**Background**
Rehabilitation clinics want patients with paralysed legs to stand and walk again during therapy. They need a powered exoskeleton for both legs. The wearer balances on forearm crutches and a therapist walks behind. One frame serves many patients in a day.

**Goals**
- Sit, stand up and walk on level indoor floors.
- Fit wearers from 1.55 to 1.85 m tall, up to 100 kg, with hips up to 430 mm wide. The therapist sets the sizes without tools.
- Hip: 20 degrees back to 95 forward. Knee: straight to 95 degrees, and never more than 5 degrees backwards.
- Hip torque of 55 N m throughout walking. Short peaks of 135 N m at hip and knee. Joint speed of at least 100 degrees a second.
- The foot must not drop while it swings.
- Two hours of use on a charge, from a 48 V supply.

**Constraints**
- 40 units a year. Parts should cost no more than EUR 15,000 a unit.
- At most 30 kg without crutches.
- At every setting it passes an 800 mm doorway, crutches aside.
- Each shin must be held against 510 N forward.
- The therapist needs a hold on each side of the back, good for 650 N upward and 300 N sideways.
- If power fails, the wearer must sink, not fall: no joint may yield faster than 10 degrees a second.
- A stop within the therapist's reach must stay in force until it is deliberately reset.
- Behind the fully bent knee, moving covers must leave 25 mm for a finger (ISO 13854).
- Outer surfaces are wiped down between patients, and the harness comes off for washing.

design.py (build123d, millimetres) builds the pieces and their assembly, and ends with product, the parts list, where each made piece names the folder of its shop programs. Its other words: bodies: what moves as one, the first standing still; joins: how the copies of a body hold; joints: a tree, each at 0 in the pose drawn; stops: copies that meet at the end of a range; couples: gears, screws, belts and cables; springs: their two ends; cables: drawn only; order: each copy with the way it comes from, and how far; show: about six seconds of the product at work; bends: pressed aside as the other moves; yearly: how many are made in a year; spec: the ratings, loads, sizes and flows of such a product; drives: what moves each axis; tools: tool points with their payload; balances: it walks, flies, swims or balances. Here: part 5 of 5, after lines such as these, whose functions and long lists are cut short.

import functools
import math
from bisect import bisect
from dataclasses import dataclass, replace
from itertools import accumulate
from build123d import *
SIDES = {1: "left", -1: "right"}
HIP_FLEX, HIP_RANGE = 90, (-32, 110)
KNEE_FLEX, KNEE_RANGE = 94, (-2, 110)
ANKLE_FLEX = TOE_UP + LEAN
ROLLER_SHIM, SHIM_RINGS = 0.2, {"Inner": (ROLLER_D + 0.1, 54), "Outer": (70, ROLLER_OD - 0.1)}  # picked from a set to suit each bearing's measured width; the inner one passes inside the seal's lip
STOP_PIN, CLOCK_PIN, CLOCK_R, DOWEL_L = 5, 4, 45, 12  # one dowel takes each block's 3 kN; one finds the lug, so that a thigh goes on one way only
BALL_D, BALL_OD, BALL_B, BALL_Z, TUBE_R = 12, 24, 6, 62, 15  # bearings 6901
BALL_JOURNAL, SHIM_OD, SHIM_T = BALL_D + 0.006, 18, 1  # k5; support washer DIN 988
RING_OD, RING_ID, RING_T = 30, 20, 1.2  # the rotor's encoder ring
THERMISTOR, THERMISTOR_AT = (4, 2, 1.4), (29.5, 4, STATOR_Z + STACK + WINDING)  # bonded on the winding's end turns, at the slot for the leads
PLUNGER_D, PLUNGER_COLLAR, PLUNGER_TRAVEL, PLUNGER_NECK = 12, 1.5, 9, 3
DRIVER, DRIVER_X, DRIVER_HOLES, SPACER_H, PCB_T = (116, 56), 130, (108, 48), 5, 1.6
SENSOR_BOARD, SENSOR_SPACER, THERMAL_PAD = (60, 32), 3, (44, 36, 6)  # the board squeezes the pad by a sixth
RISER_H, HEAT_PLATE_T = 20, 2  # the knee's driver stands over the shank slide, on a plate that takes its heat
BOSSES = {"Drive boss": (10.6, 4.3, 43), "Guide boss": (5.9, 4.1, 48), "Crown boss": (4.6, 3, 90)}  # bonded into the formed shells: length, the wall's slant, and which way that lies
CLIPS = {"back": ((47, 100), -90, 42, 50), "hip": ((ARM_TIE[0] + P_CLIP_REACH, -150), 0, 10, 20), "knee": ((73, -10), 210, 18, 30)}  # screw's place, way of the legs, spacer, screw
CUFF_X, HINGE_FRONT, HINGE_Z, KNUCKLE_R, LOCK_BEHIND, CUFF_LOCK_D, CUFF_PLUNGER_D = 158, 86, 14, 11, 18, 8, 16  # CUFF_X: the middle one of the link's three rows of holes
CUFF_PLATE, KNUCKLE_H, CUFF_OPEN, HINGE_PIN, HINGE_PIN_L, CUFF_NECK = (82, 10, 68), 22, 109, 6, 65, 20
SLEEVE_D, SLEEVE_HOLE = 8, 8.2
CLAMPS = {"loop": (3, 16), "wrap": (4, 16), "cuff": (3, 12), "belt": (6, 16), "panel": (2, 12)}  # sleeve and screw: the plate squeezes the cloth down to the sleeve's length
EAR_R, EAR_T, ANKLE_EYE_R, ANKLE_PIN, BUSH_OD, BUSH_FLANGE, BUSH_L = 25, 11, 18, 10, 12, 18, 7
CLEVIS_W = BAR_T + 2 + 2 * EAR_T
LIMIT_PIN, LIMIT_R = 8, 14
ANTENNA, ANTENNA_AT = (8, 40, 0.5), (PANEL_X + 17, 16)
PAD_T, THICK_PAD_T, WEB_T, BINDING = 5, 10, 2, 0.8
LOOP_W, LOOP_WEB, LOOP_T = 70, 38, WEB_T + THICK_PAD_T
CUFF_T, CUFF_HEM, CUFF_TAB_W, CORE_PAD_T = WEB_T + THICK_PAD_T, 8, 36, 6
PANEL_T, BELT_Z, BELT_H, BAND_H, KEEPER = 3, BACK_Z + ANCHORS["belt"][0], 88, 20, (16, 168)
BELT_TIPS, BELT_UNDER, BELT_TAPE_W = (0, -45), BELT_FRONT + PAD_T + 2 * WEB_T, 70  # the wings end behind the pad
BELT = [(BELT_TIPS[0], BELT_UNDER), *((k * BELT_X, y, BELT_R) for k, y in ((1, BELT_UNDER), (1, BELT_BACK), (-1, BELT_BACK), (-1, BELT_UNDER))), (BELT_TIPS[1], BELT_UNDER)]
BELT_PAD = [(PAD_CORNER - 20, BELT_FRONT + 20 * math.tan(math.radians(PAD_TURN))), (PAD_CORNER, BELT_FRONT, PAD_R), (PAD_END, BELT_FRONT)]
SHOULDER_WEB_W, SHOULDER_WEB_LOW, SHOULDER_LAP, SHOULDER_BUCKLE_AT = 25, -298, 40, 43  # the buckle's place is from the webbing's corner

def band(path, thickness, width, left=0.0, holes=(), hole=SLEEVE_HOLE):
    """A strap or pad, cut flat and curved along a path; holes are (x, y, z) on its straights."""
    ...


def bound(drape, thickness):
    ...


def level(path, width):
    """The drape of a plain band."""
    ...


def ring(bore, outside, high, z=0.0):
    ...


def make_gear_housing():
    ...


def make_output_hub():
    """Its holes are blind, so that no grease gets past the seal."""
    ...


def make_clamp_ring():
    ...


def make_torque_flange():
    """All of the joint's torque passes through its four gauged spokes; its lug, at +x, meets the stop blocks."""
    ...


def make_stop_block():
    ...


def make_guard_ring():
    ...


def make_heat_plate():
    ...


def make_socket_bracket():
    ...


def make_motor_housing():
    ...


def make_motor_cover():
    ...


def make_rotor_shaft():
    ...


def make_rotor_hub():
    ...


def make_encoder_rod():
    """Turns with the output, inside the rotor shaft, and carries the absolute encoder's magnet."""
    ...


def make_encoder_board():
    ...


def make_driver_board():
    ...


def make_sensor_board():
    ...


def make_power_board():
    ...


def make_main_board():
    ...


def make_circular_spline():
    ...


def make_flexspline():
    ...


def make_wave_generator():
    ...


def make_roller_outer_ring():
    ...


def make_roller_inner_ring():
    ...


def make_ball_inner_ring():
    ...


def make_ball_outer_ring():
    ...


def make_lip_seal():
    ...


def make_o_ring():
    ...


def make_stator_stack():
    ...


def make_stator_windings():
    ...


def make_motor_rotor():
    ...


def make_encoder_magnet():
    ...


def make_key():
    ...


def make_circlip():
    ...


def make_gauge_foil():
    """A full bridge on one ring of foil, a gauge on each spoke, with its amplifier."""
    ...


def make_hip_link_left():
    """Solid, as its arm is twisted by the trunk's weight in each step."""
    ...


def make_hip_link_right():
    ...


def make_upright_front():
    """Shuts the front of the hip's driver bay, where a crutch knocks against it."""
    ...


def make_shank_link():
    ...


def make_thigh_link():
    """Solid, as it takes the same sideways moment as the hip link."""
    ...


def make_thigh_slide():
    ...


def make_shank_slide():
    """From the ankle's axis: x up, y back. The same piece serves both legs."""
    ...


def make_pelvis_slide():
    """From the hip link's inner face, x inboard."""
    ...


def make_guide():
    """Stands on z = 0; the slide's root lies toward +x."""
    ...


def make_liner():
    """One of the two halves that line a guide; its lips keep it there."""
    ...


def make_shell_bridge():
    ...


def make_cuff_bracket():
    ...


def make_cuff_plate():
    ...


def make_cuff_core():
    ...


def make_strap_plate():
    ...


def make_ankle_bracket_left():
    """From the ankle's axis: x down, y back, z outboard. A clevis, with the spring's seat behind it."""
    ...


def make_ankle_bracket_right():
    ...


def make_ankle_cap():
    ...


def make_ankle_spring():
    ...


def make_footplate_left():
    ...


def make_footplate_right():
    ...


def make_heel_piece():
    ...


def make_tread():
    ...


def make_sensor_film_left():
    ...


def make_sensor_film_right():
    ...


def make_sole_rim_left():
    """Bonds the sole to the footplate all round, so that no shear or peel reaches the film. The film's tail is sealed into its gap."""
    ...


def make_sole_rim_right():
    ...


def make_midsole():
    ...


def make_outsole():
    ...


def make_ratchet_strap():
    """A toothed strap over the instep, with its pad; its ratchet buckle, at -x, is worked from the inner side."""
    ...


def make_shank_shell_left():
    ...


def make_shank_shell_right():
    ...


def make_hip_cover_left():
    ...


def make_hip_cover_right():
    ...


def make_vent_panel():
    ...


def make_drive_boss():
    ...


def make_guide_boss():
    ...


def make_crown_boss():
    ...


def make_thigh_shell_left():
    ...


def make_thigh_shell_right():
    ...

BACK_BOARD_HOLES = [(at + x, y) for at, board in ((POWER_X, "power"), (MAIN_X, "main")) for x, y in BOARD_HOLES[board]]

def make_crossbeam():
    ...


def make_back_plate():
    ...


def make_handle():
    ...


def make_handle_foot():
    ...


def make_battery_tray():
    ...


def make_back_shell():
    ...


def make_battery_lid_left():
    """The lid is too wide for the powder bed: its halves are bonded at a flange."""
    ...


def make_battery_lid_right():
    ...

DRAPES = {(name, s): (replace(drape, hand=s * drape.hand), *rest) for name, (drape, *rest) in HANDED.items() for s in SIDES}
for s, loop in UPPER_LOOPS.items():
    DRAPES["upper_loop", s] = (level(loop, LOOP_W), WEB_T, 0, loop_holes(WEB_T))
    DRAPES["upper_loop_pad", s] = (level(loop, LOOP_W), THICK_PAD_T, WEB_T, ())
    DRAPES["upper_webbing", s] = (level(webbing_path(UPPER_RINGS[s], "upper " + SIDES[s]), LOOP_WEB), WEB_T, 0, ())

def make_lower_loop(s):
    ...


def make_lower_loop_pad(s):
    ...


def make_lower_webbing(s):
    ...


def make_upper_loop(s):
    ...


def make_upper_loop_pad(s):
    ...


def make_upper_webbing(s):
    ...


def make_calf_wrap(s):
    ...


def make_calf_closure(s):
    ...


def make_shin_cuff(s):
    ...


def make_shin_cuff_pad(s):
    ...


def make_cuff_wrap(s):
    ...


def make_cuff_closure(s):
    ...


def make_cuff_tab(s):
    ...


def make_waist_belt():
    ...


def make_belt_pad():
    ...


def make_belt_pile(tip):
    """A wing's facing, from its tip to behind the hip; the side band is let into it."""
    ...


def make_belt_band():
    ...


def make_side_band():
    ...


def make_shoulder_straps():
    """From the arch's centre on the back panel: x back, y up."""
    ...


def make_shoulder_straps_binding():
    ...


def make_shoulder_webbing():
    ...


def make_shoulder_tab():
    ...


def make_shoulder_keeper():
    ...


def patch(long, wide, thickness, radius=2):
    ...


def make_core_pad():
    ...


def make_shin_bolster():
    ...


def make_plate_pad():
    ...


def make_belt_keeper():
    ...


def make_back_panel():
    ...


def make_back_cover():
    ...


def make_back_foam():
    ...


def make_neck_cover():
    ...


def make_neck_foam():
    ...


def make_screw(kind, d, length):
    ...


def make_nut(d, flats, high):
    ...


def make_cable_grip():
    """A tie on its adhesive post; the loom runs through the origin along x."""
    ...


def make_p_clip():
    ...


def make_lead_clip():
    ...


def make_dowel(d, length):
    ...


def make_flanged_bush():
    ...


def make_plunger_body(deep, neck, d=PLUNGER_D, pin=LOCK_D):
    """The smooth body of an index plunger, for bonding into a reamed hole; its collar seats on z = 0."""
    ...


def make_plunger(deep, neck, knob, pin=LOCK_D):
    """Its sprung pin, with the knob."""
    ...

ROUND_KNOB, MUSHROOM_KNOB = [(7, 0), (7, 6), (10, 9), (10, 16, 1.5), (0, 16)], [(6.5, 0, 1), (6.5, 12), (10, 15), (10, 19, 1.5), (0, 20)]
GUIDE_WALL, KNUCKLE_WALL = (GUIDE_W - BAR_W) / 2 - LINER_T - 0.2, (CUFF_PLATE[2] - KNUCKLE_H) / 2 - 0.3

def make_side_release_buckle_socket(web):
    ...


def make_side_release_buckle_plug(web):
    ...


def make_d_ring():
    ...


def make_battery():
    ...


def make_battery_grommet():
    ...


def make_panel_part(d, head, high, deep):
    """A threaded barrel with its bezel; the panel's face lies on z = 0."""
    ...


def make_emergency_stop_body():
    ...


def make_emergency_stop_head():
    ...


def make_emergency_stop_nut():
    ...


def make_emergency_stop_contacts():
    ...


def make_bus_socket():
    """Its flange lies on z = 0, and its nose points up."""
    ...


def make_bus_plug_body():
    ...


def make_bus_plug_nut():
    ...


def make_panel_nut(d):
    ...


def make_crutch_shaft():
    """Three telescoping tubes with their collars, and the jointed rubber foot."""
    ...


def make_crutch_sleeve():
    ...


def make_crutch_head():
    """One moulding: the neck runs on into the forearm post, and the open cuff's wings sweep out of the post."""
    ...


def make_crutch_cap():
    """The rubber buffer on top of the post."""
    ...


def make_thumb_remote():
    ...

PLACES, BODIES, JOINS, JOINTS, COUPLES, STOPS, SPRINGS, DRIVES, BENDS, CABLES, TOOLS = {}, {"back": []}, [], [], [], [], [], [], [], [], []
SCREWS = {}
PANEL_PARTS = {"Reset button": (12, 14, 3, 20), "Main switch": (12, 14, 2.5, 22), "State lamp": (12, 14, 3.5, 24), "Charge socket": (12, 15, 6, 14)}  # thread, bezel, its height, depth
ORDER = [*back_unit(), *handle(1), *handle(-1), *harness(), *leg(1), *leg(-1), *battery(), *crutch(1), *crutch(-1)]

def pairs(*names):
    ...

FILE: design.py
MADE = [  # material, finish, pieces
    ("aluminium 6061-T6", "natural anodised aluminium", ["Gear housing"]),
    ("aluminium 6061-T6", "black anodised", ["Motor housing", "Motor cover", "Guide", "Cuff bracket", "Cuff plate", "Ankle bracket left", "Ankle bracket right", "Ankle cap", "Crossbeam",
                                             "Back plate", "Shell bridge", "Cuff core", "Strap plate", "Handle", "Handle foot"]),
    ("aluminium 7075-T6", "aluminium", ["Rotor hub", "Output hub"]),
    ("aluminium 7075-T6", "black anodised", ["Torque flange", "Hip link left", "Hip link right", "Shank link", "Thigh link", "Thigh slide", "Shank slide", "Pelvis slide"]),
    ("aluminium 5052-H32", "black anodised", ["Footplate left", "Footplate right", "Heel piece", "Battery tray", "Heat plate", "Upright front", "Socket bracket"]),
    ("stainless steel 304", "stainless steel", ["Clamp ring", "Encoder rod"]),
    ("stainless steel 303", "stainless steel", ["Rotor shaft"]),
    ("steel C45", "blackened steel", ["Stop block"]),
    ("spring steel", "spring steel", ["Ankle spring"]),
    ("acetal (POM)", "black plastic", ["Liner"]),
    ("ABS", "white paint", [*pairs("Shank shell", "Hip cover"), "Vent panel"]),
    ("ABS", "white plastic", list(BOSSES)),
    ("PA12", "white paint", [*pairs("Thigh shell", "Battery lid"), "Back shell"]),
    ("PA12", "black plastic", ["Guard ring"]),
    ("rubber", "black rubber", ["Outsole", "Sole rim left", "Sole rim right"]),
    ("foam", "black foam", ["Midsole", *pairs("Lower loop pad", "Upper loop pad", "Shin cuff pad")]),
    ("rubber", "dark grey rubber", ["Tread"]),
    ("FR4", "green plastic", ["Encoder board", "Driver board", "Sensor board", "Power board", "Main board"]),
    ("fabric", "black fabric", [*pairs("Lower loop", "Upper loop", "Lower webbing", "Upper webbing", "Calf wrap", "Shin cuff"), "Waist belt", "Belt pad", "Belt keeper", "Shoulder straps", "Shoulder webbing",
                                "Shoulder tab", "Shoulder keeper", "Back panel", "Back cover", "Neck cover", "Belt edging"]),
    ("fabric", "#34363f fabric", pairs("Cuff wrap", "Cuff tab")),
    ("fabric", "#f5b400 fabric", ["Belt band", "Side band"]),
    ("foam", "dark grey foam", ["Core pad", "Shin bolster", "Plate pad", "Back foam", "Neck foam"]),
]
SAME_SHAPE = {"Belt edging": "Belt band"}
REDUCER = "strain wave reducer, cup component set 25, 160 to 1, 67 N m"
MOTOR = "frameless torque motor 70 x 10, bore 40, 0.75 N m"
ROLLERS = "crossed roller bearing 50 x 80 x 13, split outer ring, 20.9 kN"
PLUNGER = "index plunger, smooth body 12 x 12 for bonding, hardened pin 6, travel 9, round knob"
CUFF_PLUNGER = "index plunger, smooth body 16 x 23 for bonding, hardened pin 8, travel 9, mushroom knob"
BUCKLE, SHOULDER_BUCKLE = (f"side-release buckle {web} mm, acetal, black" for web in (LOOP_WEB, SHOULDER_WEB_W))
E_STOP = "emergency stop button 16 mm, 30 mm head, twist release, 2 NC"
BUS_PLUG = "M12 CAN terminating plug, A-coded, 120 ohms, metal body with knurled nut"
CRUTCH = "telescopic forearm crutch, 615 g"
BOUGHT = {
    "Circular spline": {"bought": REDUCER, "material": "cast iron", "finish": "grey steel", "grams": 210},
    "Flexspline": {"bought": REDUCER, "material": "alloy steel", "finish": "bright steel", "grams": 84},
    "Wave generator": {"bought": REDUCER, "material": "bearing steel", "finish": "bright steel", "grams": 126},
    "Stator stack": {"bought": MOTOR, "material": "laminated silicon steel", "finish": "steel", "grams": 89},
    "Stator windings": {"bought": MOTOR, "material": "copper, potted", "finish": "copper", "grams": 104},
    "Motor rotor": {"bought": MOTOR, "material": "steel ring with neodymium magnets", "finish": "nickel", "grams": 72},
    "Output bearing outer ring": {"bought": ROLLERS, "material": "bearing steel", "finish": "ground steel", "grams": 157},
    "Output bearing inner ring": {"bought": ROLLERS, "material": "bearing steel", "finish": "ground steel", "grams": 113},
    "Rotor bearing outer ring": {"bought": "BEARING 6901"},
    "Rotor bearing inner ring": {"bought": "BEARING 6901"},
    "Lip seal": {"bought": "radial shaft seal 55 x 65 x 5, NBR", "material": "rubber NBR", "finish": "black rubber", "grams": 7},
    "O-ring": {"bought": "ORING 85x1.5"},
    "Key": {"bought": "low parallel key DIN 6885-3 A 5 x 3 x 12", "material": "steel C45", "finish": "bright steel", "grams": 1.3},
    "Circlip": {"bought": "shaft circlip DIN 471 14 x 1, groove 13.4 x 1.1", "material": "spring steel", "finish": "blackened steel", "grams": 0.6, "flexible": True},
    "Encoder ring": {"bought": "multipole magnet ring 30 x 20 x 1.2 for an encoder, 20 poles", "material": "ferrite", "finish": "dark grey plastic", "grams": 2.3},
    "Encoder magnet": {"bought": "disc magnet 6 x 2.5, N35H, magnetised across", "material": "neodymium", "finish": "nickel", "grams": 0.4},
    "Winding thermistor": {"bought": "NTC thermistor 10k, B 3435, insulated head 4 x 2 x 1.4, to 200 C, with twin PTFE lead", "material": "epoxy", "finish": "black plastic", "grams": 0.03},
    "Gauge foil": {"bought": "strain gauge full bridge on foil with amplifier, 3.3 V, 150 N m", "material": "polyimide", "finish": "#c8842a plastic", "grams": 1},
    "Thermal pad": {"bought": "thermal gap pad 44 x 36 x 6, 3 W/mK", "material": "silicone", "finish": "#8fb4d8 rubber", "grams": 20},
    "Spacer 5": {"bought": "aluminium spacer, plain, M3 x 5", "material": "aluminium", "finish": "aluminium", "grams": 0.3},
    "Spacer 3": {"bought": "aluminium spacer, plain, M3 x 3", "material": "aluminium", "finish": "aluminium", "grams": 0.2},
    "Plunger body": {"bought": PLUNGER, "material": "steel", "finish": "blackened steel", "grams": 9},
    "Plunger pin": {"bought": PLUNGER, "material": "hardened steel pin with a PA6 knob", "finish": "black plastic", "grams": 11},
    "Cuff plunger body": {"bought": CUFF_PLUNGER, "material": "steel", "finish": "stainless steel", "grams": 34},
    "Cuff plunger pin": {"bought": CUFF_PLUNGER, "material": "hardened steel pin with a PA6 knob", "finish": "black plastic", "grams": 24},
    "Hinge pin": {"bought": "hinge pin ISO 8742 6 x 65, with grooves in its middle third", "material": "stainless steel 303", "finish": "stainless steel", "grams": 14},
    "Ankle pin": {"bought": "hardened dowel pin ISO 8734 10 x 40", "material": "bearing steel", "finish": "ground steel", "grams": 24},
    "Limit pin": {"bought": "hardened dowel pin ISO 8734 8 x 40", "material": "bearing steel", "finish": "ground steel", "grams": 16},
    "Ankle bush": {"bought": "flanged composite bush 10 x 12 x 7, flange 18", "material": "mild steel strip with sintered bronze and PTFE lining", "finish": "tin-plated steel", "grams": 2.9},
    **{"Sensor film " + side: {"bought": "insole film with seven force-sensing resistors and tail, " + side, "material": "PET", "finish": "#c8842a plastic", "grams": 25} for side in SIDES.values()},
    "Ratchet strap": {"bought": "padded ratchet strap with buckle, as on a snowboard binding", "material": "TPU", "finish": "black plastic", "grams": 75},
    "Buckle socket": {"bought": BUCKLE, "material": "pom", "finish": "black plastic", "grams": 6.4},
    "Buckle plug": {"bought": BUCKLE, "material": "pom", "finish": "black plastic", "grams": 5.6},
    "D-ring": {"bought": "D-ring 22 mm, acetal, black", "material": "acetal (POM)", "finish": "black plastic", "grams": 2},
    **dict.fromkeys(pairs("Lower loop binding"), {"bought": "nylon binding tape 25 mm, cut for the lower loop", "material": "fabric", "finish": "#2a2c30 fabric", "grams": 14}),
    **dict.fromkeys(pairs("Upper loop binding"), {"bought": "nylon binding tape 25 mm, cut for the upper loop", "material": "fabric", "finish": "#2a2c30 fabric", "grams": 17}),
    **dict.fromkeys(pairs("Calf wrap binding"), {"bought": "nylon binding tape 25 mm, cut for the calf wrap", "material": "fabric", "finish": "#2a2c30 fabric", "grams": 8}),
    **dict.fromkeys(pairs("Shin cuff binding"), {"bought": "nylon binding tape 25 mm, cut for the shin cuff", "material": "fabric", "finish": "#2a2c30 fabric", "grams": 13}),
    "Waist belt binding": {"bought": "nylon binding tape 25 mm, cut for the waist belt", "material": "fabric", "finish": "#2a2c30 fabric", "grams": 22.5},
    "Belt pad binding": {"bought": "nylon binding tape 25 mm, cut for the belt's pad", "material": "fabric", "finish": "#2a2c30 fabric", "grams": 5.5},
    "Shoulder straps binding": {"bought": "nylon binding tape 25 mm, cut for the shoulder straps", "material": "fabric", "finish": "#2a2c30 fabric", "grams": 18},
    "Nut M4": {"bought": "ISO4032 M4"},

    "Cable grip": {"bought": "cable clamp: a tie on an adhesive post, for a cable of 6", "material": "pa6", "finish": "black plastic", "grams": 1},
    "P-clip": {"bought": "nylon P-clip 6 mm, 10 wide, M4, black", "material": "pa6", "finish": "black plastic", "grams": 0.65},
    "Lead clip": {"bought": "nylon P-clip 3 mm, 6 wide, M3, black", "material": "pa6", "finish": "black plastic", "grams": 0.13},
    **{f"Clip spacer {long}": {"bought": f"aluminium spacer, plain, M4 x {long}", "material": "aluminium", "finish": "black anodised", "grams": long / 10} for _, _, long, _ in CLIPS.values()},
    "Stop dowel": {"bought": "hardened dowel pin ISO 8734 5 x 12", "material": "bearing steel", "finish": "ground steel", "grams": 1.8},
    "Clocking dowel": {"bought": "hardened dowel pin ISO 8734 4 x 12", "material": "bearing steel", "finish": "ground steel", "grams": 1.2},
    "Inner shim": {"bought": "shim ring 50 x 54 x 0.2, from a set of 0.15 to 0.35", "material": "spring steel", "finish": "bright steel", "grams": 0.5},
    "Outer shim": {"bought": "shim ring 70 x 80 x 0.2, from a set of 0.15 to 0.35", "material": "spring steel", "finish": "bright steel", "grams": 1.8},
    "Spacer 20": {"bought": "aluminium spacer, plain, M3 x 20", "material": "aluminium", "finish": "aluminium", "grams": 1.1},
    **{f"Sleeve {long}": {"bought": f"aluminium spacer, plain, M4 x {long}", "material": "aluminium", "finish": "black anodised", "grams": long / 10} for long, _ in CLAMPS.values()},
    "Antenna": {"bought": "self-adhesive flexible antenna 40 x 8, 2.4 GHz, with U.FL lead", "material": "polyimide", "finish": "black plastic", "grams": 1},
    "Thumb remote": {"bought": "bar-end Bluetooth remote for a 30 mm grip, four keys, with coin cell", "material": "TPE", "finish": "black rubber", "grams": 12},
    "Belt closure": {"bought": "hook-and-loop tape 70 mm, hook side, cut for the belt's pad", "material": "fabric", "finish": "black fabric", "grams": 6},
    "Belt pile left": {"bought": "hook-and-loop tape 70 mm, loop side, cut for the belt's left wing", "material": "fabric", "finish": "black fabric", "grams": 8},
    "Belt pile right": {"bought": "hook-and-loop tape 70 mm, loop side, cut for the belt's right wing", "material": "fabric", "finish": "black fabric", "grams": 7},
    "Support washer": {"bought": "support washer DIN 988 12 x 18 x 1", "material": "spring steel", "finish": "bright steel", "grams": 1.1},
    **dict.fromkeys(pairs("Cuff closure"), {"bought": "hook-and-loop tape 150 mm, cut for the shin cuff", "material": "fabric", "finish": "#34363f fabric", "grams": 16}),
    **dict.fromkeys(pairs("Calf closure"), {"bought": "hook-and-loop tape 25 mm, cut for the calf wrap", "material": "fabric", "finish": "black fabric", "grams": 3}),
    "Shoulder buckle socket": {"bought": SHOULDER_BUCKLE, "material": "pom", "finish": "black plastic", "grams": 3.2},
    "Shoulder buckle plug": {"bought": SHOULDER_BUCKLE, "material": "pom", "finish": "black plastic", "grams": 2.8},
    "Battery": {"bought": "lithium-ion pack 13S2P, 48 V 5.2 Ah, 30 A, in a hard case, with protection board and thermistor", "material": "lithium cells in a PC-ABS case", "finish": "black plastic", "grams": 1400},
    "Battery grommet": {"bought": "twin outlet grommet 18 x 10 x 7 for two leads of 4, fitted by the pack's maker", "material": "rubber EPDM", "finish": "black rubber", "grams": 1.2},
    "Stop button body": {"bought": E_STOP, "material": "pa6", "finish": "yellow plastic", "grams": 5, "threads": [{"male": True, "d": 16, "pitch": 1, "from": [0, 0, -9.5], "to": [0, 0, -0.5]}]},
    "Stop button head": {"bought": E_STOP, "material": "pa6", "finish": "red plastic", "grams": 6},
    "Stop button nut": {"bought": E_STOP, "material": "pa6", "finish": "grey plastic", "grams": 1.5, "threads": [{"male": False, "d": 16, "pitch": 1, "from": [0, 0, -5.9], "to": [0, 0, -2]}]},
    "Stop button contacts": {"bought": E_STOP, "material": "pa6", "finish": "grey plastic", "grams": 5},
    "Reset button": {"bought": "momentary push button 12 mm, 1 NO, 36 V 2 A, blue", "material": "pa6", "finish": "blue plastic", "grams": 5, "threads": [{"male": True, "d": 12, "pitch": 1, "from": [0, 0, 0], "to": [0, 0, -10]}]},
    "Main switch": {"bought": "latching push switch 12 mm, 60 V 2 A", "material": "stainless steel 304", "finish": "stainless steel", "grams": 10, "threads": [{"male": True, "d": 12, "pitch": 1, "from": [0, 0, 0], "to": [0, 0, -10]}]},
    "State lamp": {"bought": "panel indicator lamp 12 mm, LED, 12 V", "material": "PC", "finish": "#20c8e8 plastic", "grams": 7, "threads": [{"male": True, "d": 12, "pitch": 1, "from": [0, 0, 0], "to": [0, 0, -10]}]},
    "Charge socket": {"bought": "circular panel socket GX12, 3 pins, keyed, 5 A", "material": "zinc", "finish": "nickel", "grams": 8, "threads": [{"male": True, "d": 12, "pitch": 1, "from": [0, 0, 0], "to": [0, 0, -10]}]},
    "Bus socket": {"bought": "M12 panel socket, A-coded, 5 pins, front mounting, with lead", "material": "brass", "finish": "nickel", "grams": 11,
                   "threads": [{"male": True, "d": 12, "pitch": 1, "from": [0, 0, 0], "to": [0, 0, -7]}, {"male": True, "d": 12, "pitch": 1, "from": [0, 0, 3], "to": [0, 0, 12]}]},
    "Bus plug body": {"bought": BUS_PLUG, "material": "zinc", "finish": "nickel", "grams": 14},
    "Bus plug nut": {"bought": BUS_PLUG, "material": "zinc", "finish": "blackened steel", "grams": 7, "threads": [{"male": False, "d": 12, "pitch": 1, "from": [0, 0, 0], "to": [0, 0, 9]}]},
    "Panel nut": {"bought": "panel nut M12 x 1", "material": "brass", "finish": "nickel", "grams": 2, "threads": [{"male": False, "d": 12, "pitch": 1, "from": [0, 0, 0], "to": [0, 0, -3]}]},
    "Crutch shaft": {"bought": CRUTCH, "material": "aluminium", "finish": "black paint", "grams": 370},
    "Crutch sleeve": {"bought": CRUTCH, "material": "TPE", "finish": "#e8322a rubber", "grams": 20},
    "Crutch cap": {"bought": CRUTCH, "material": "TPE", "finish": "#e8322a rubber", "grams": 2},
    "Crutch head": {"bought": CRUTCH, "material": "PP", "finish": "black plastic", "grams": 223},
}


def pose(left, right):
    """Joint values for hip flexion, knee flexion and toe lift of each leg."""
    return {f"{side} {name}": angle - drawn for side, angles in zip(SIDES.values(), (left, right))
            for name, angle, drawn in zip(("hip", "knee", "ankle"), angles, (HIP_FLEX, KNEE_FLEX, ANKLE_FLEX))}


def copies(name, piece):
    return [at * piece for at in PLACES[name]]


if __name__ == "__main__":
    assembly = Compound(children=[
        *copies("Crossbeam", make_crossbeam()),  # Crossbeam
        *copies("Pelvis slide", make_pelvis_slide()),  # Pelvis slide
        *copies("Guide", make_guide()),  # Guide
        *copies("Liner", make_liner()),  # Liner
        *copies("Plunger body", make_plunger_body(GUIDE_WALL, PLUNGER_NECK)),  # Plunger body
        *copies("Plunger pin", make_plunger(GUIDE_WALL, PLUNGER_NECK, ROUND_KNOB)),  # Plunger pin
        *copies("Back plate", make_back_plate()),  # Back plate
        *copies("Back shell", make_back_shell()),  # Back shell
        *copies("Stop button body", make_emergency_stop_body()),  # Stop button body
        *copies("Stop button head", make_emergency_stop_head()),  # Stop button head
        *copies("Stop button nut", make_emergency_stop_nut()),  # Stop button nut
        *copies("Stop button contacts", make_emergency_stop_contacts()),  # Stop button contacts
        *copies("Reset button", make_panel_part(*PANEL_PARTS["Reset button"])),  # Reset button
        *copies("Main switch", make_panel_part(*PANEL_PARTS["Main switch"])),  # Main switch
        *copies("Panel nut", make_panel_nut(12)),  # Panel nut
        *copies("State lamp", make_panel_part(*PANEL_PARTS["State lamp"])),  # State lamp
        *copies("Charge socket", make_panel_part(*PANEL_PARTS["Charge socket"])),  # Charge socket
        *copies("Battery tray", make_battery_tray()),  # Battery tray
        *copies("Spacer 5", ring(3.2, 6, SPACER_H)),  # Spacer 5
        *copies("Power board", make_power_board()),  # Power board
        *copies("Main board", make_main_board()),  # Main board
        *copies("Battery", make_battery()),  # Battery
        *copies("Battery grommet", make_battery_grommet()),  # Battery grommet
        *copies("Battery lid left", make_battery_lid_left()),  # Battery lid left
        *copies("Battery lid right", make_battery_lid_right()),  # Battery lid right
        *copies("Back panel", make_back_panel()),  # Back panel
        *copies("Back foam", make_back_foam()),  # Back foam
        *copies("Back cover", make_back_cover()),  # Back cover
        *copies("Neck foam", make_neck_foam()),  # Neck foam
        *copies("Neck cover", make_neck_cover()),  # Neck cover
        *copies("Waist belt", make_waist_belt()),  # Waist belt
        *copies("Waist belt binding", bound(level(BELT, BELT_H), PAD_T)),  # Waist belt binding
        *copies("Belt band", make_belt_band()),  # Belt band
        *copies("Belt edging", make_belt_band()),  # Belt edging
        *copies("Side band", make_side_band()),  # Side band
        *copies("Belt pile left", make_belt_pile(BELT_TIPS[0])),  # Belt pile left
        *copies("Belt pile right", make_belt_pile(-BELT_TIPS[1])),  # Belt pile right
        *copies("Belt pad", make_belt_pad()),  # Belt pad
        *copies("Belt pad binding", bound(level(BELT_PAD, BELT_H), PAD_T)),  # Belt pad binding
        *copies("Belt closure", band(BELT_PAD, WEB_T, BELT_TAPE_W, PAD_T)),  # Belt closure
        *copies("Belt keeper", make_belt_keeper()),  # Belt keeper
        *copies("D-ring", make_d_ring()),  # D-ring
        *copies("Shoulder straps", make_shoulder_straps()),  # Shoulder straps
        *copies("Shoulder straps binding", make_shoulder_straps_binding()),  # Shoulder straps binding
        *copies("Shoulder webbing", make_shoulder_webbing()),  # Shoulder webbing
        *copies("Shoulder tab", make_shoulder_tab()),  # Shoulder tab
        *copies("Shoulder keeper", make_shoulder_keeper()),  # Shoulder keeper
        *copies("Shoulder buckle socket", make_side_release_buckle_socket(SHOULDER_WEB_W)),  # Shoulder buckle socket
        *copies("Shoulder buckle plug", make_side_release_buckle_plug(SHOULDER_WEB_W)),  # Shoulder buckle plug
        *copies("Handle", make_handle()),  # Handle
        *copies("Handle foot", make_handle_foot()),  # Handle foot
        *copies("Sleeve 2", ring(4.3, SLEEVE_D, CLAMPS["panel"][0])),  # Sleeve 2
        *copies("Sleeve 3", ring(4.3, SLEEVE_D, CLAMPS["cuff"][0])),  # Sleeve 3
        *copies("Sleeve 6", ring(4.3, SLEEVE_D, CLAMPS["belt"][0])),  # Sleeve 6
        *copies("Antenna", patch(*ANTENNA, 1)),  # Antenna
        *copies("Hip link left", make_hip_link_left()),  # Hip link left
        *copies("Gear housing", make_gear_housing()),  # Gear housing
        *copies("Output hub", make_output_hub()),  # Output hub
        *copies("Output bearing outer ring", make_roller_outer_ring()),  # Output bearing outer ring
        *copies("Output bearing inner ring", make_roller_inner_ring()),  # Output bearing inner ring
        *copies("Flexspline", make_flexspline()),  # Flexspline
        *copies("Encoder rod", make_encoder_rod()),  # Encoder rod
        *copies("Motor housing", make_motor_housing()),  # Motor housing
        *copies("Rotor shaft", make_rotor_shaft()),  # Rotor shaft
        *copies("Rotor hub", make_rotor_hub()),  # Rotor hub
        *copies("Stator stack", make_stator_stack()),  # Stator stack
        *copies("Motor rotor", make_motor_rotor()),  # Motor rotor
        *copies("Wave generator", make_wave_generator()),  # Wave generator
        *copies("Stator windings", make_stator_windings()),  # Stator windings
        *copies("Winding thermistor", patch(*THERMISTOR, 0.5)),  # Winding thermistor
        *copies("Rotor bearing outer ring", make_ball_outer_ring()),  # Rotor bearing outer ring
        *copies("Rotor bearing inner ring", make_ball_inner_ring()),  # Rotor bearing inner ring
        *copies("Support washer", ring(BALL_D + 0.1, SHIM_OD, SHIM_T)),  # Support washer
        *copies("Encoder ring", ring(RING_ID, RING_OD, RING_T)),  # Encoder ring
        *copies("Key", make_key()),  # Key
        *copies("Circlip", make_circlip()),  # Circlip
        *copies("Motor cover", make_motor_cover()),  # Motor cover
        *copies("Encoder board", make_encoder_board()),  # Encoder board
        *copies("Clamp ring", make_clamp_ring()),  # Clamp ring
        *copies("Circular spline", make_circular_spline()),  # Circular spline
        *copies("O-ring", make_o_ring()),  # O-ring
        *copies("Encoder magnet", make_encoder_magnet()),  # Encoder magnet
        *copies("Stop block", make_stop_block()),  # Stop block
        *copies("Stop dowel", make_dowel(STOP_PIN, DOWEL_L)),  # Stop dowel
        *copies("Guard ring", make_guard_ring()),  # Guard ring
        *copies("Inner shim", ring(*SHIM_RINGS["Inner"], ROLLER_SHIM)),  # Inner shim
        *copies("Outer shim", ring(*SHIM_RINGS["Outer"], ROLLER_SHIM)),  # Outer shim
        *copies("Torque flange", make_torque_flange()),  # Torque flange
        *copies("Lip seal", make_lip_seal()),  # Lip seal
        *copies("Gauge foil", make_gauge_foil()),  # Gauge foil
        *copies("Thermal pad", patch(*THERMAL_PAD)),  # Thermal pad
        *copies("Driver board", make_driver_board()),  # Driver board
        *copies("Cable grip", make_cable_grip()),  # Cable grip
        *copies("P-clip", make_p_clip()),  # P-clip
        *copies("Lead clip", make_lead_clip()),  # Lead clip
        *copies("Clip spacer 10", ring(4.3, SLEEVE_D, CLIPS["hip"][2])),  # Clip spacer 10
        *copies("Clip spacer 18", ring(4.3, SLEEVE_D, CLIPS["knee"][2])),  # Clip spacer 18
        *copies("Clip spacer 42", ring(4.3, SLEEVE_D, CLIPS["back"][2])),  # Clip spacer 42
        *copies("Shell bridge", make_shell_bridge()),  # Shell bridge
        *copies("Upright front", make_upright_front()),  # Upright front
        *copies("Hip cover left", make_hip_cover_left()),  # Hip cover left
        *copies("Vent panel", make_vent_panel()),  # Vent panel
        *copies("Drive boss", make_drive_boss()),  # Drive boss
        *copies("Crown boss", make_crown_boss()),  # Crown boss
        *copies("Guide boss", make_guide_boss()),  # Guide boss
        *copies("Thigh link", make_thigh_link()),  # Thigh link
        *copies("Thigh slide", make_thigh_slide()),  # Thigh slide
        *copies("Upper loop left", make_upper_loop(1)),  # Upper loop left
        *copies("Upper loop right", make_upper_loop(-1)),  # Upper loop right
        *copies("Upper loop pad left", make_upper_loop_pad(1)),  # Upper loop pad left
        *copies("Upper loop pad right", make_upper_loop_pad(-1)),  # Upper loop pad right
        *copies("Upper loop binding left", bound(DRAPES["upper_loop", 1][0], LOOP_T)),  # Upper loop binding left
        *copies("Upper loop binding right", bound(DRAPES["upper_loop", -1][0], LOOP_T)),  # Upper loop binding right
        *copies("Upper webbing left", make_upper_webbing(1)),  # Upper webbing left
        *copies("Upper webbing right", make_upper_webbing(-1)),  # Upper webbing right
        *copies("Buckle socket", make_side_release_buckle_socket(LOOP_WEB)),  # Buckle socket
        *copies("Buckle plug", make_side_release_buckle_plug(LOOP_WEB)),  # Buckle plug
        *copies("Strap plate", make_strap_plate()),  # Strap plate
        *copies("Plate pad", make_plate_pad()),  # Plate pad
        *copies("Lower loop left", make_lower_loop(1)),  # Lower loop left
        *copies("Lower loop right", make_lower_loop(-1)),  # Lower loop right
        *copies("Lower loop pad left", make_lower_loop_pad(1)),  # Lower loop pad left
        *copies("Lower loop pad right", make_lower_loop_pad(-1)),  # Lower loop pad right
        *copies("Lower loop binding left", bound(DRAPES["lower_loop", 1][0], LOOP_T)),  # Lower loop binding left
        *copies("Lower loop binding right", bound(DRAPES["lower_loop", -1][0], LOOP_T)),  # Lower loop binding right
        *copies("Lower webbing left", make_lower_webbing(1)),  # Lower webbing left
        *copies("Lower webbing right", make_lower_webbing(-1)),  # Lower webbing right
        *copies("Thigh shell left", make_thigh_shell_left()),  # Thigh shell left
        *copies("Spacer 3", ring(3.2, 6, SENSOR_SPACER)),  # Spacer 3
        *copies("Sensor board", make_sensor_board()),  # Sensor board
        *copies("Clocking dowel", make_dowel(CLOCK_PIN, DOWEL_L)),  # Clocking dowel
        *copies("Spacer 20", ring(3.2, 6, RISER_H)),  # Spacer 20
        *copies("Heat plate", make_heat_plate()),  # Heat plate
        *copies("Socket bracket", make_socket_bracket()),  # Socket bracket
        *copies("Bus socket", make_bus_socket()),  # Bus socket
        *copies("Bus plug body", make_bus_plug_body()),  # Bus plug body
        *copies("Bus plug nut", make_bus_plug_nut()),  # Bus plug nut
        *copies("Shank link", make_shank_link()),  # Shank link
        *copies("Shank slide", make_shank_slide()),  # Shank slide
        *copies("Calf wrap left", make_calf_wrap(1)),  # Calf wrap left
        *copies("Calf wrap right", make_calf_wrap(-1)),  # Calf wrap right
        *copies("Calf wrap binding left", bound(DRAPES["calf_wrap", 1][0], PAD_T)),  # Calf wrap binding left
        *copies("Calf wrap binding right", bound(DRAPES["calf_wrap", -1][0], PAD_T)),  # Calf wrap binding right
        *copies("Sleeve 4", ring(4.3, SLEEVE_D, CLAMPS["wrap"][0])),  # Sleeve 4
        *copies("Footplate left", make_footplate_left()),  # Footplate left
        *copies("Ankle bracket left", make_ankle_bracket_left()),  # Ankle bracket left
        *copies("Ankle bracket right", make_ankle_bracket_right()),  # Ankle bracket right
        *copies("Sensor film left", make_sensor_film_left()),  # Sensor film left
        *copies("Sensor film right", make_sensor_film_right()),  # Sensor film right
        *copies("Sole rim left", make_sole_rim_left()),  # Sole rim left
        *copies("Sole rim right", make_sole_rim_right()),  # Sole rim right
        *copies("Midsole", make_midsole()),  # Midsole
        *copies("Tread", make_tread()),  # Tread
        *copies("Outsole", make_outsole()),  # Outsole
        *copies("Heel piece", make_heel_piece()),  # Heel piece
        *copies("Ratchet strap", make_ratchet_strap()),  # Ratchet strap
        *copies("Nut M4", make_nut(4, 7, 3.2)),  # Nut M4
        *copies("Ankle spring", make_ankle_spring()),  # Ankle spring
        *copies("Ankle pin", make_dowel(ANKLE_PIN, CLEVIS_W)),  # Ankle pin
        *copies("Limit pin", make_dowel(LIMIT_PIN, CLEVIS_W)),  # Limit pin
        *copies("Ankle bush", make_flanged_bush()),  # Ankle bush
        *copies("Ankle cap", make_ankle_cap()),  # Ankle cap
        *copies("Calf closure left", make_calf_closure(1)),  # Calf closure left
        *copies("Calf closure right", make_calf_closure(-1)),  # Calf closure right
        *copies("Shank shell left", make_shank_shell_left()),  # Shank shell left
        *copies("Cuff bracket", make_cuff_bracket()),  # Cuff bracket
        *copies("Cuff plate", make_cuff_plate()),  # Cuff plate
        *copies("Shin cuff left", make_shin_cuff(1)),  # Shin cuff left
        *copies("Shin cuff right", make_shin_cuff(-1)),  # Shin cuff right
        *copies("Shin cuff pad left", make_shin_cuff_pad(1)),  # Shin cuff pad left
        *copies("Shin cuff pad right", make_shin_cuff_pad(-1)),  # Shin cuff pad right
        *copies("Shin cuff binding left", bound(DRAPES["shin_cuff", 1][0], CUFF_T)),  # Shin cuff binding left
        *copies("Shin cuff binding right", bound(DRAPES["shin_cuff", -1][0], CUFF_T)),  # Shin cuff binding right
        *copies("Cuff wrap left", make_cuff_wrap(1)),  # Cuff wrap left
        *copies("Cuff wrap right", make_cuff_wrap(-1)),  # Cuff wrap right
        *copies("Cuff core", make_cuff_core()),  # Cuff core
        *copies("Cuff closure left", make_cuff_closure(1)),  # Cuff closure left
        *copies("Cuff closure right", make_cuff_closure(-1)),  # Cuff closure right
        *copies("Cuff tab left", make_cuff_tab(1)),  # Cuff tab left
        *copies("Cuff tab right", make_cuff_tab(-1)),  # Cuff tab right
        *copies("Core pad", make_core_pad()),  # Core pad
        *copies("Shin bolster", make_shin_bolster()),  # Shin bolster
        *copies("Cuff plunger body", make_plunger_body(KNUCKLE_WALL, CUFF_NECK, CUFF_PLUNGER_D, CUFF_LOCK_D)),  # Cuff plunger body
        *copies("Cuff plunger pin", make_plunger(KNUCKLE_WALL, CUFF_NECK, MUSHROOM_KNOB, CUFF_LOCK_D)),  # Cuff plunger pin
        *copies("Hinge pin", make_dowel(HINGE_PIN, HINGE_PIN_L)),  # Hinge pin
        *copies("Hip link right", make_hip_link_right()),  # Hip link right
        *copies("Hip cover right", make_hip_cover_right()),  # Hip cover right
        *copies("Thigh shell right", make_thigh_shell_right()),  # Thigh shell right
        *copies("Footplate right", make_footplate_right()),  # Footplate right
        *copies("Shank shell right", make_shank_shell_right()),  # Shank shell right
        *copies("Crutch shaft", make_crutch_shaft()),  # Crutch shaft
        *copies("Crutch sleeve", make_crutch_sleeve()),  # Crutch sleeve
        *copies("Crutch head", make_crutch_head()),  # Crutch head
        *copies("Crutch cap", make_crutch_cap()),  # Crutch cap
        *copies("Thumb remote", make_thumb_remote()),  # Thumb remote
        *copies("Countersunk screw M3x10", make_screw("ISO10642", 3, 10)),  # Countersunk screw M3x10
        *copies("Countersunk screw M4x12", make_screw("ISO10642", 4, 12)),  # Countersunk screw M4x12
        *copies("Countersunk screw M4x16", make_screw("ISO10642", 4, 16)),  # Countersunk screw M4x16
        *copies("Countersunk screw M5x16", make_screw("ISO10642", 5, 16)),  # Countersunk screw M5x16
        *copies("Countersunk screw M5x20", make_screw("ISO10642", 5, 20)),  # Countersunk screw M5x20
        *copies("Countersunk screw M6x20", make_screw("ISO10642", 6, 20)),  # Countersunk screw M6x20
        *copies("Cap screw M2.5x4", make_screw("ISO4762", 2.5, 4)),  # Cap screw M2.5x4
        *copies("Cap screw M3x10", make_screw("ISO4762", 3, 10)),  # Cap screw M3x10
        *copies("Cap screw M3x12", make_screw("ISO4762", 3, 12)),  # Cap screw M3x12
        *copies("Cap screw M3x16", make_screw("ISO4762", 3, 16)),  # Cap screw M3x16
        *copies("Cap screw M3x35", make_screw("ISO4762", 3, 35)),  # Cap screw M3x35
        *copies("Cap screw M4x10", make_screw("ISO4762", 4, 10)),  # Cap screw M4x10
        *copies("Cap screw M4x12", make_screw("ISO4762", 4, 12)),  # Cap screw M4x12
        *copies("Cap screw M4x20", make_screw("ISO4762", 4, 20)),  # Cap screw M4x20
        *copies("Cap screw M4x30", make_screw("ISO4762", 4, 30)),  # Cap screw M4x30
        *copies("Cap screw M4x50", make_screw("ISO4762", 4, 50)),  # Cap screw M4x50
        *copies("Cap screw M4x60", make_screw("ISO4762", 4, 60)),  # Cap screw M4x60
        *copies("Cap screw M5x16", make_screw("ISO4762", 5, 16)),  # Cap screw M5x16
        *copies("Cap screw M6x16", make_screw("ISO4762", 6, 16)),  # Cap screw M6x16
        *copies("Cap screw M6x20", make_screw("ISO4762", 6, 20)),  # Cap screw M6x20
        *copies("Button screw M3x10", make_screw("ISO7380", 3, 10)),  # Button screw M3x10
        *copies("Button screw M4x8", make_screw("ISO7380", 4, 8)),  # Button screw M4x8
        *copies("Button screw M4x10", make_screw("ISO7380", 4, 10)),  # Button screw M4x10
        *copies("Button screw M5x10", make_screw("ISO7380", 5, 10)),  # Button screw M5x10
        *copies("Button screw M5x16", make_screw("ISO7380", 5, 16)),  # Button screw M5x16
    ])

product = {
    "name": "Lower limb rehabilitation exoskeleton",
    "yearly": 40,
    "pieces": {**{name: {"folder": SAME_SHAPE.get(name, name).lower().replace(" ", "_"), "material": material, "finish": finish} for material, finish, names in MADE for name in names},
               **BOUGHT, **{name: {"bought": f"{kind} M{d}x{length}"} for name, (kind, d, length) in SCREWS.items()}},
    "bodies": BODIES,
    "joins": JOINS,
    "joints": JOINTS,
    "stops": STOPS,
    "couples": COUPLES,
    "springs": SPRINGS,
    "bends": BENDS,
    "drives": DRIVES,
    "tools": TOOLS,
    # Rails
    #   48 V battery: 13S2P pack, 5.2 Ah, 30 A; red and black lead to the power board, through its 20 A fuse. The charge socket feeds it at 54.6 V, 2 A.
    #   48 V logic, 1 A: through a 2 A fuse and the main switch to the power board's converter, and through the looms to the drivers, so that they stay on after a stop.
    #   48 V drives, 20 A peak: precharged through 470 ohms, then through two stop relays in series; both paths run through the stop button and its latch. The controller keeps each leg under 10 A.
    #   48 V permit, 2 mA: from the stop button's second contact through the looms. Without it each driver's gates go off, whatever its controller does, before the stop relays open.
    #   A stop is latched by a relay on the power board: twisting the button out restores nothing until the reset button is pressed. The main board and each driver read the stop.
    #   A reset only permits a start: each driver stays off until its controller arms it anew, from the joint's present angle, and its gates wait for its shorting relay to open.
    #   12 V, 1 A: a converter on the power board feeds the stop relays, the main board and the lamp; one on each driver feeds its gates, its shorting relay and a sensor board.
    #   3.3 V: made by buck converters on the main, driver and sensor boards; feeds their chips, the encoder boards, the gauges and the sole films.
    # Loads
    #   Hip motors: hip driver boards, 4 mm phase cable. Knee motors: knee driver boards, likewise. Each driver's relay shorts the phases unless it has power, the permit and its controller's word.
    #   Encoder boards: their driver, 2.5 mm lead. Winding thermistors: their driver, 1.2 mm lead. Gauge foils: the thigh's sensor board, 2 mm leads. Sole films: the shank's sensor board, 3 mm lead.
    #   Sensor boards: 3 mm leads (12 V, CAN), the thigh's from the hip driver and the shank's from the knee driver.
    #   Looms of 6 mm (48 V drives on 1.5 mm2, 48 V logic, permit, CAN): power board to hip driver, and from there unbroken to the knee driver. Each end fans out to an XT30 and a JST XH
    #   Bus sockets on the knees: 3 mm leads (CAN) from the knee drivers. Their plugs hold the 120 ohms of the bus's two ends.
    #   Looms and leads have a spare turn inside the thigh and shank shells, which is drawn out as a leg is lengthened. Screwed P-clips hold the looms on the back plate, the hip links and the thigh slides,
    #   and the soles' leads on the ankle brackets and the shanks' guides.
    #   Stop button, reset button, main switch and charge socket: power board, 3 mm leads. State lamp and antenna: main board. Main board: power board, 3 mm lead.
    #   Thumb remote: its own cell, by radio to the main board. If the link is lost, the legs end their step and stand.
    "cables": CABLES,
    "order": ORDER,
    "balances": True,  # its wearer balances it on the crutches; empty, it needs a seat
    "show": [{"move": pose((2, 2, 0), (2, 2, 0)), "seconds": 2},
             {"move": pose((32, 62, 12), (-4, 4, 8)), "seconds": 1.1}, {"move": pose((20, 2, 0), (-12, 6, 18)), "seconds": 1.1},
             {"move": pose((-4, 4, 8), (32, 62, 12)), "seconds": 1.1}, {"move": pose((-12, 6, 18), (20, 2, 0)), "seconds": 1.1},
             {"move": pose((2, 2, 0), (2, 2, 0)), "seconds": 1.1}, {"move": pose((HIP_FLEX, KNEE_FLEX, ANKLE_FLEX), (HIP_FLEX, KNEE_FLEX, ANKLE_FLEX)), "seconds": 2}],
    "spec": {"grams": 26230, "volts": 48, "run_hours": 2,
             "loads": [{"joint": "left knee", "newton_metres": 135}, {"joint": "left hip", "newton_metres": 135},
                       {"on": "Cuff core-1", "newtons": 510, "way": [0, -1, 0]}, {"on": "Handle-1", "newtons": 300, "way": [1, 0, 0]}, {"on": "Handle-1", "newtons": 650, "way": [0, 0, 1]}]},
}
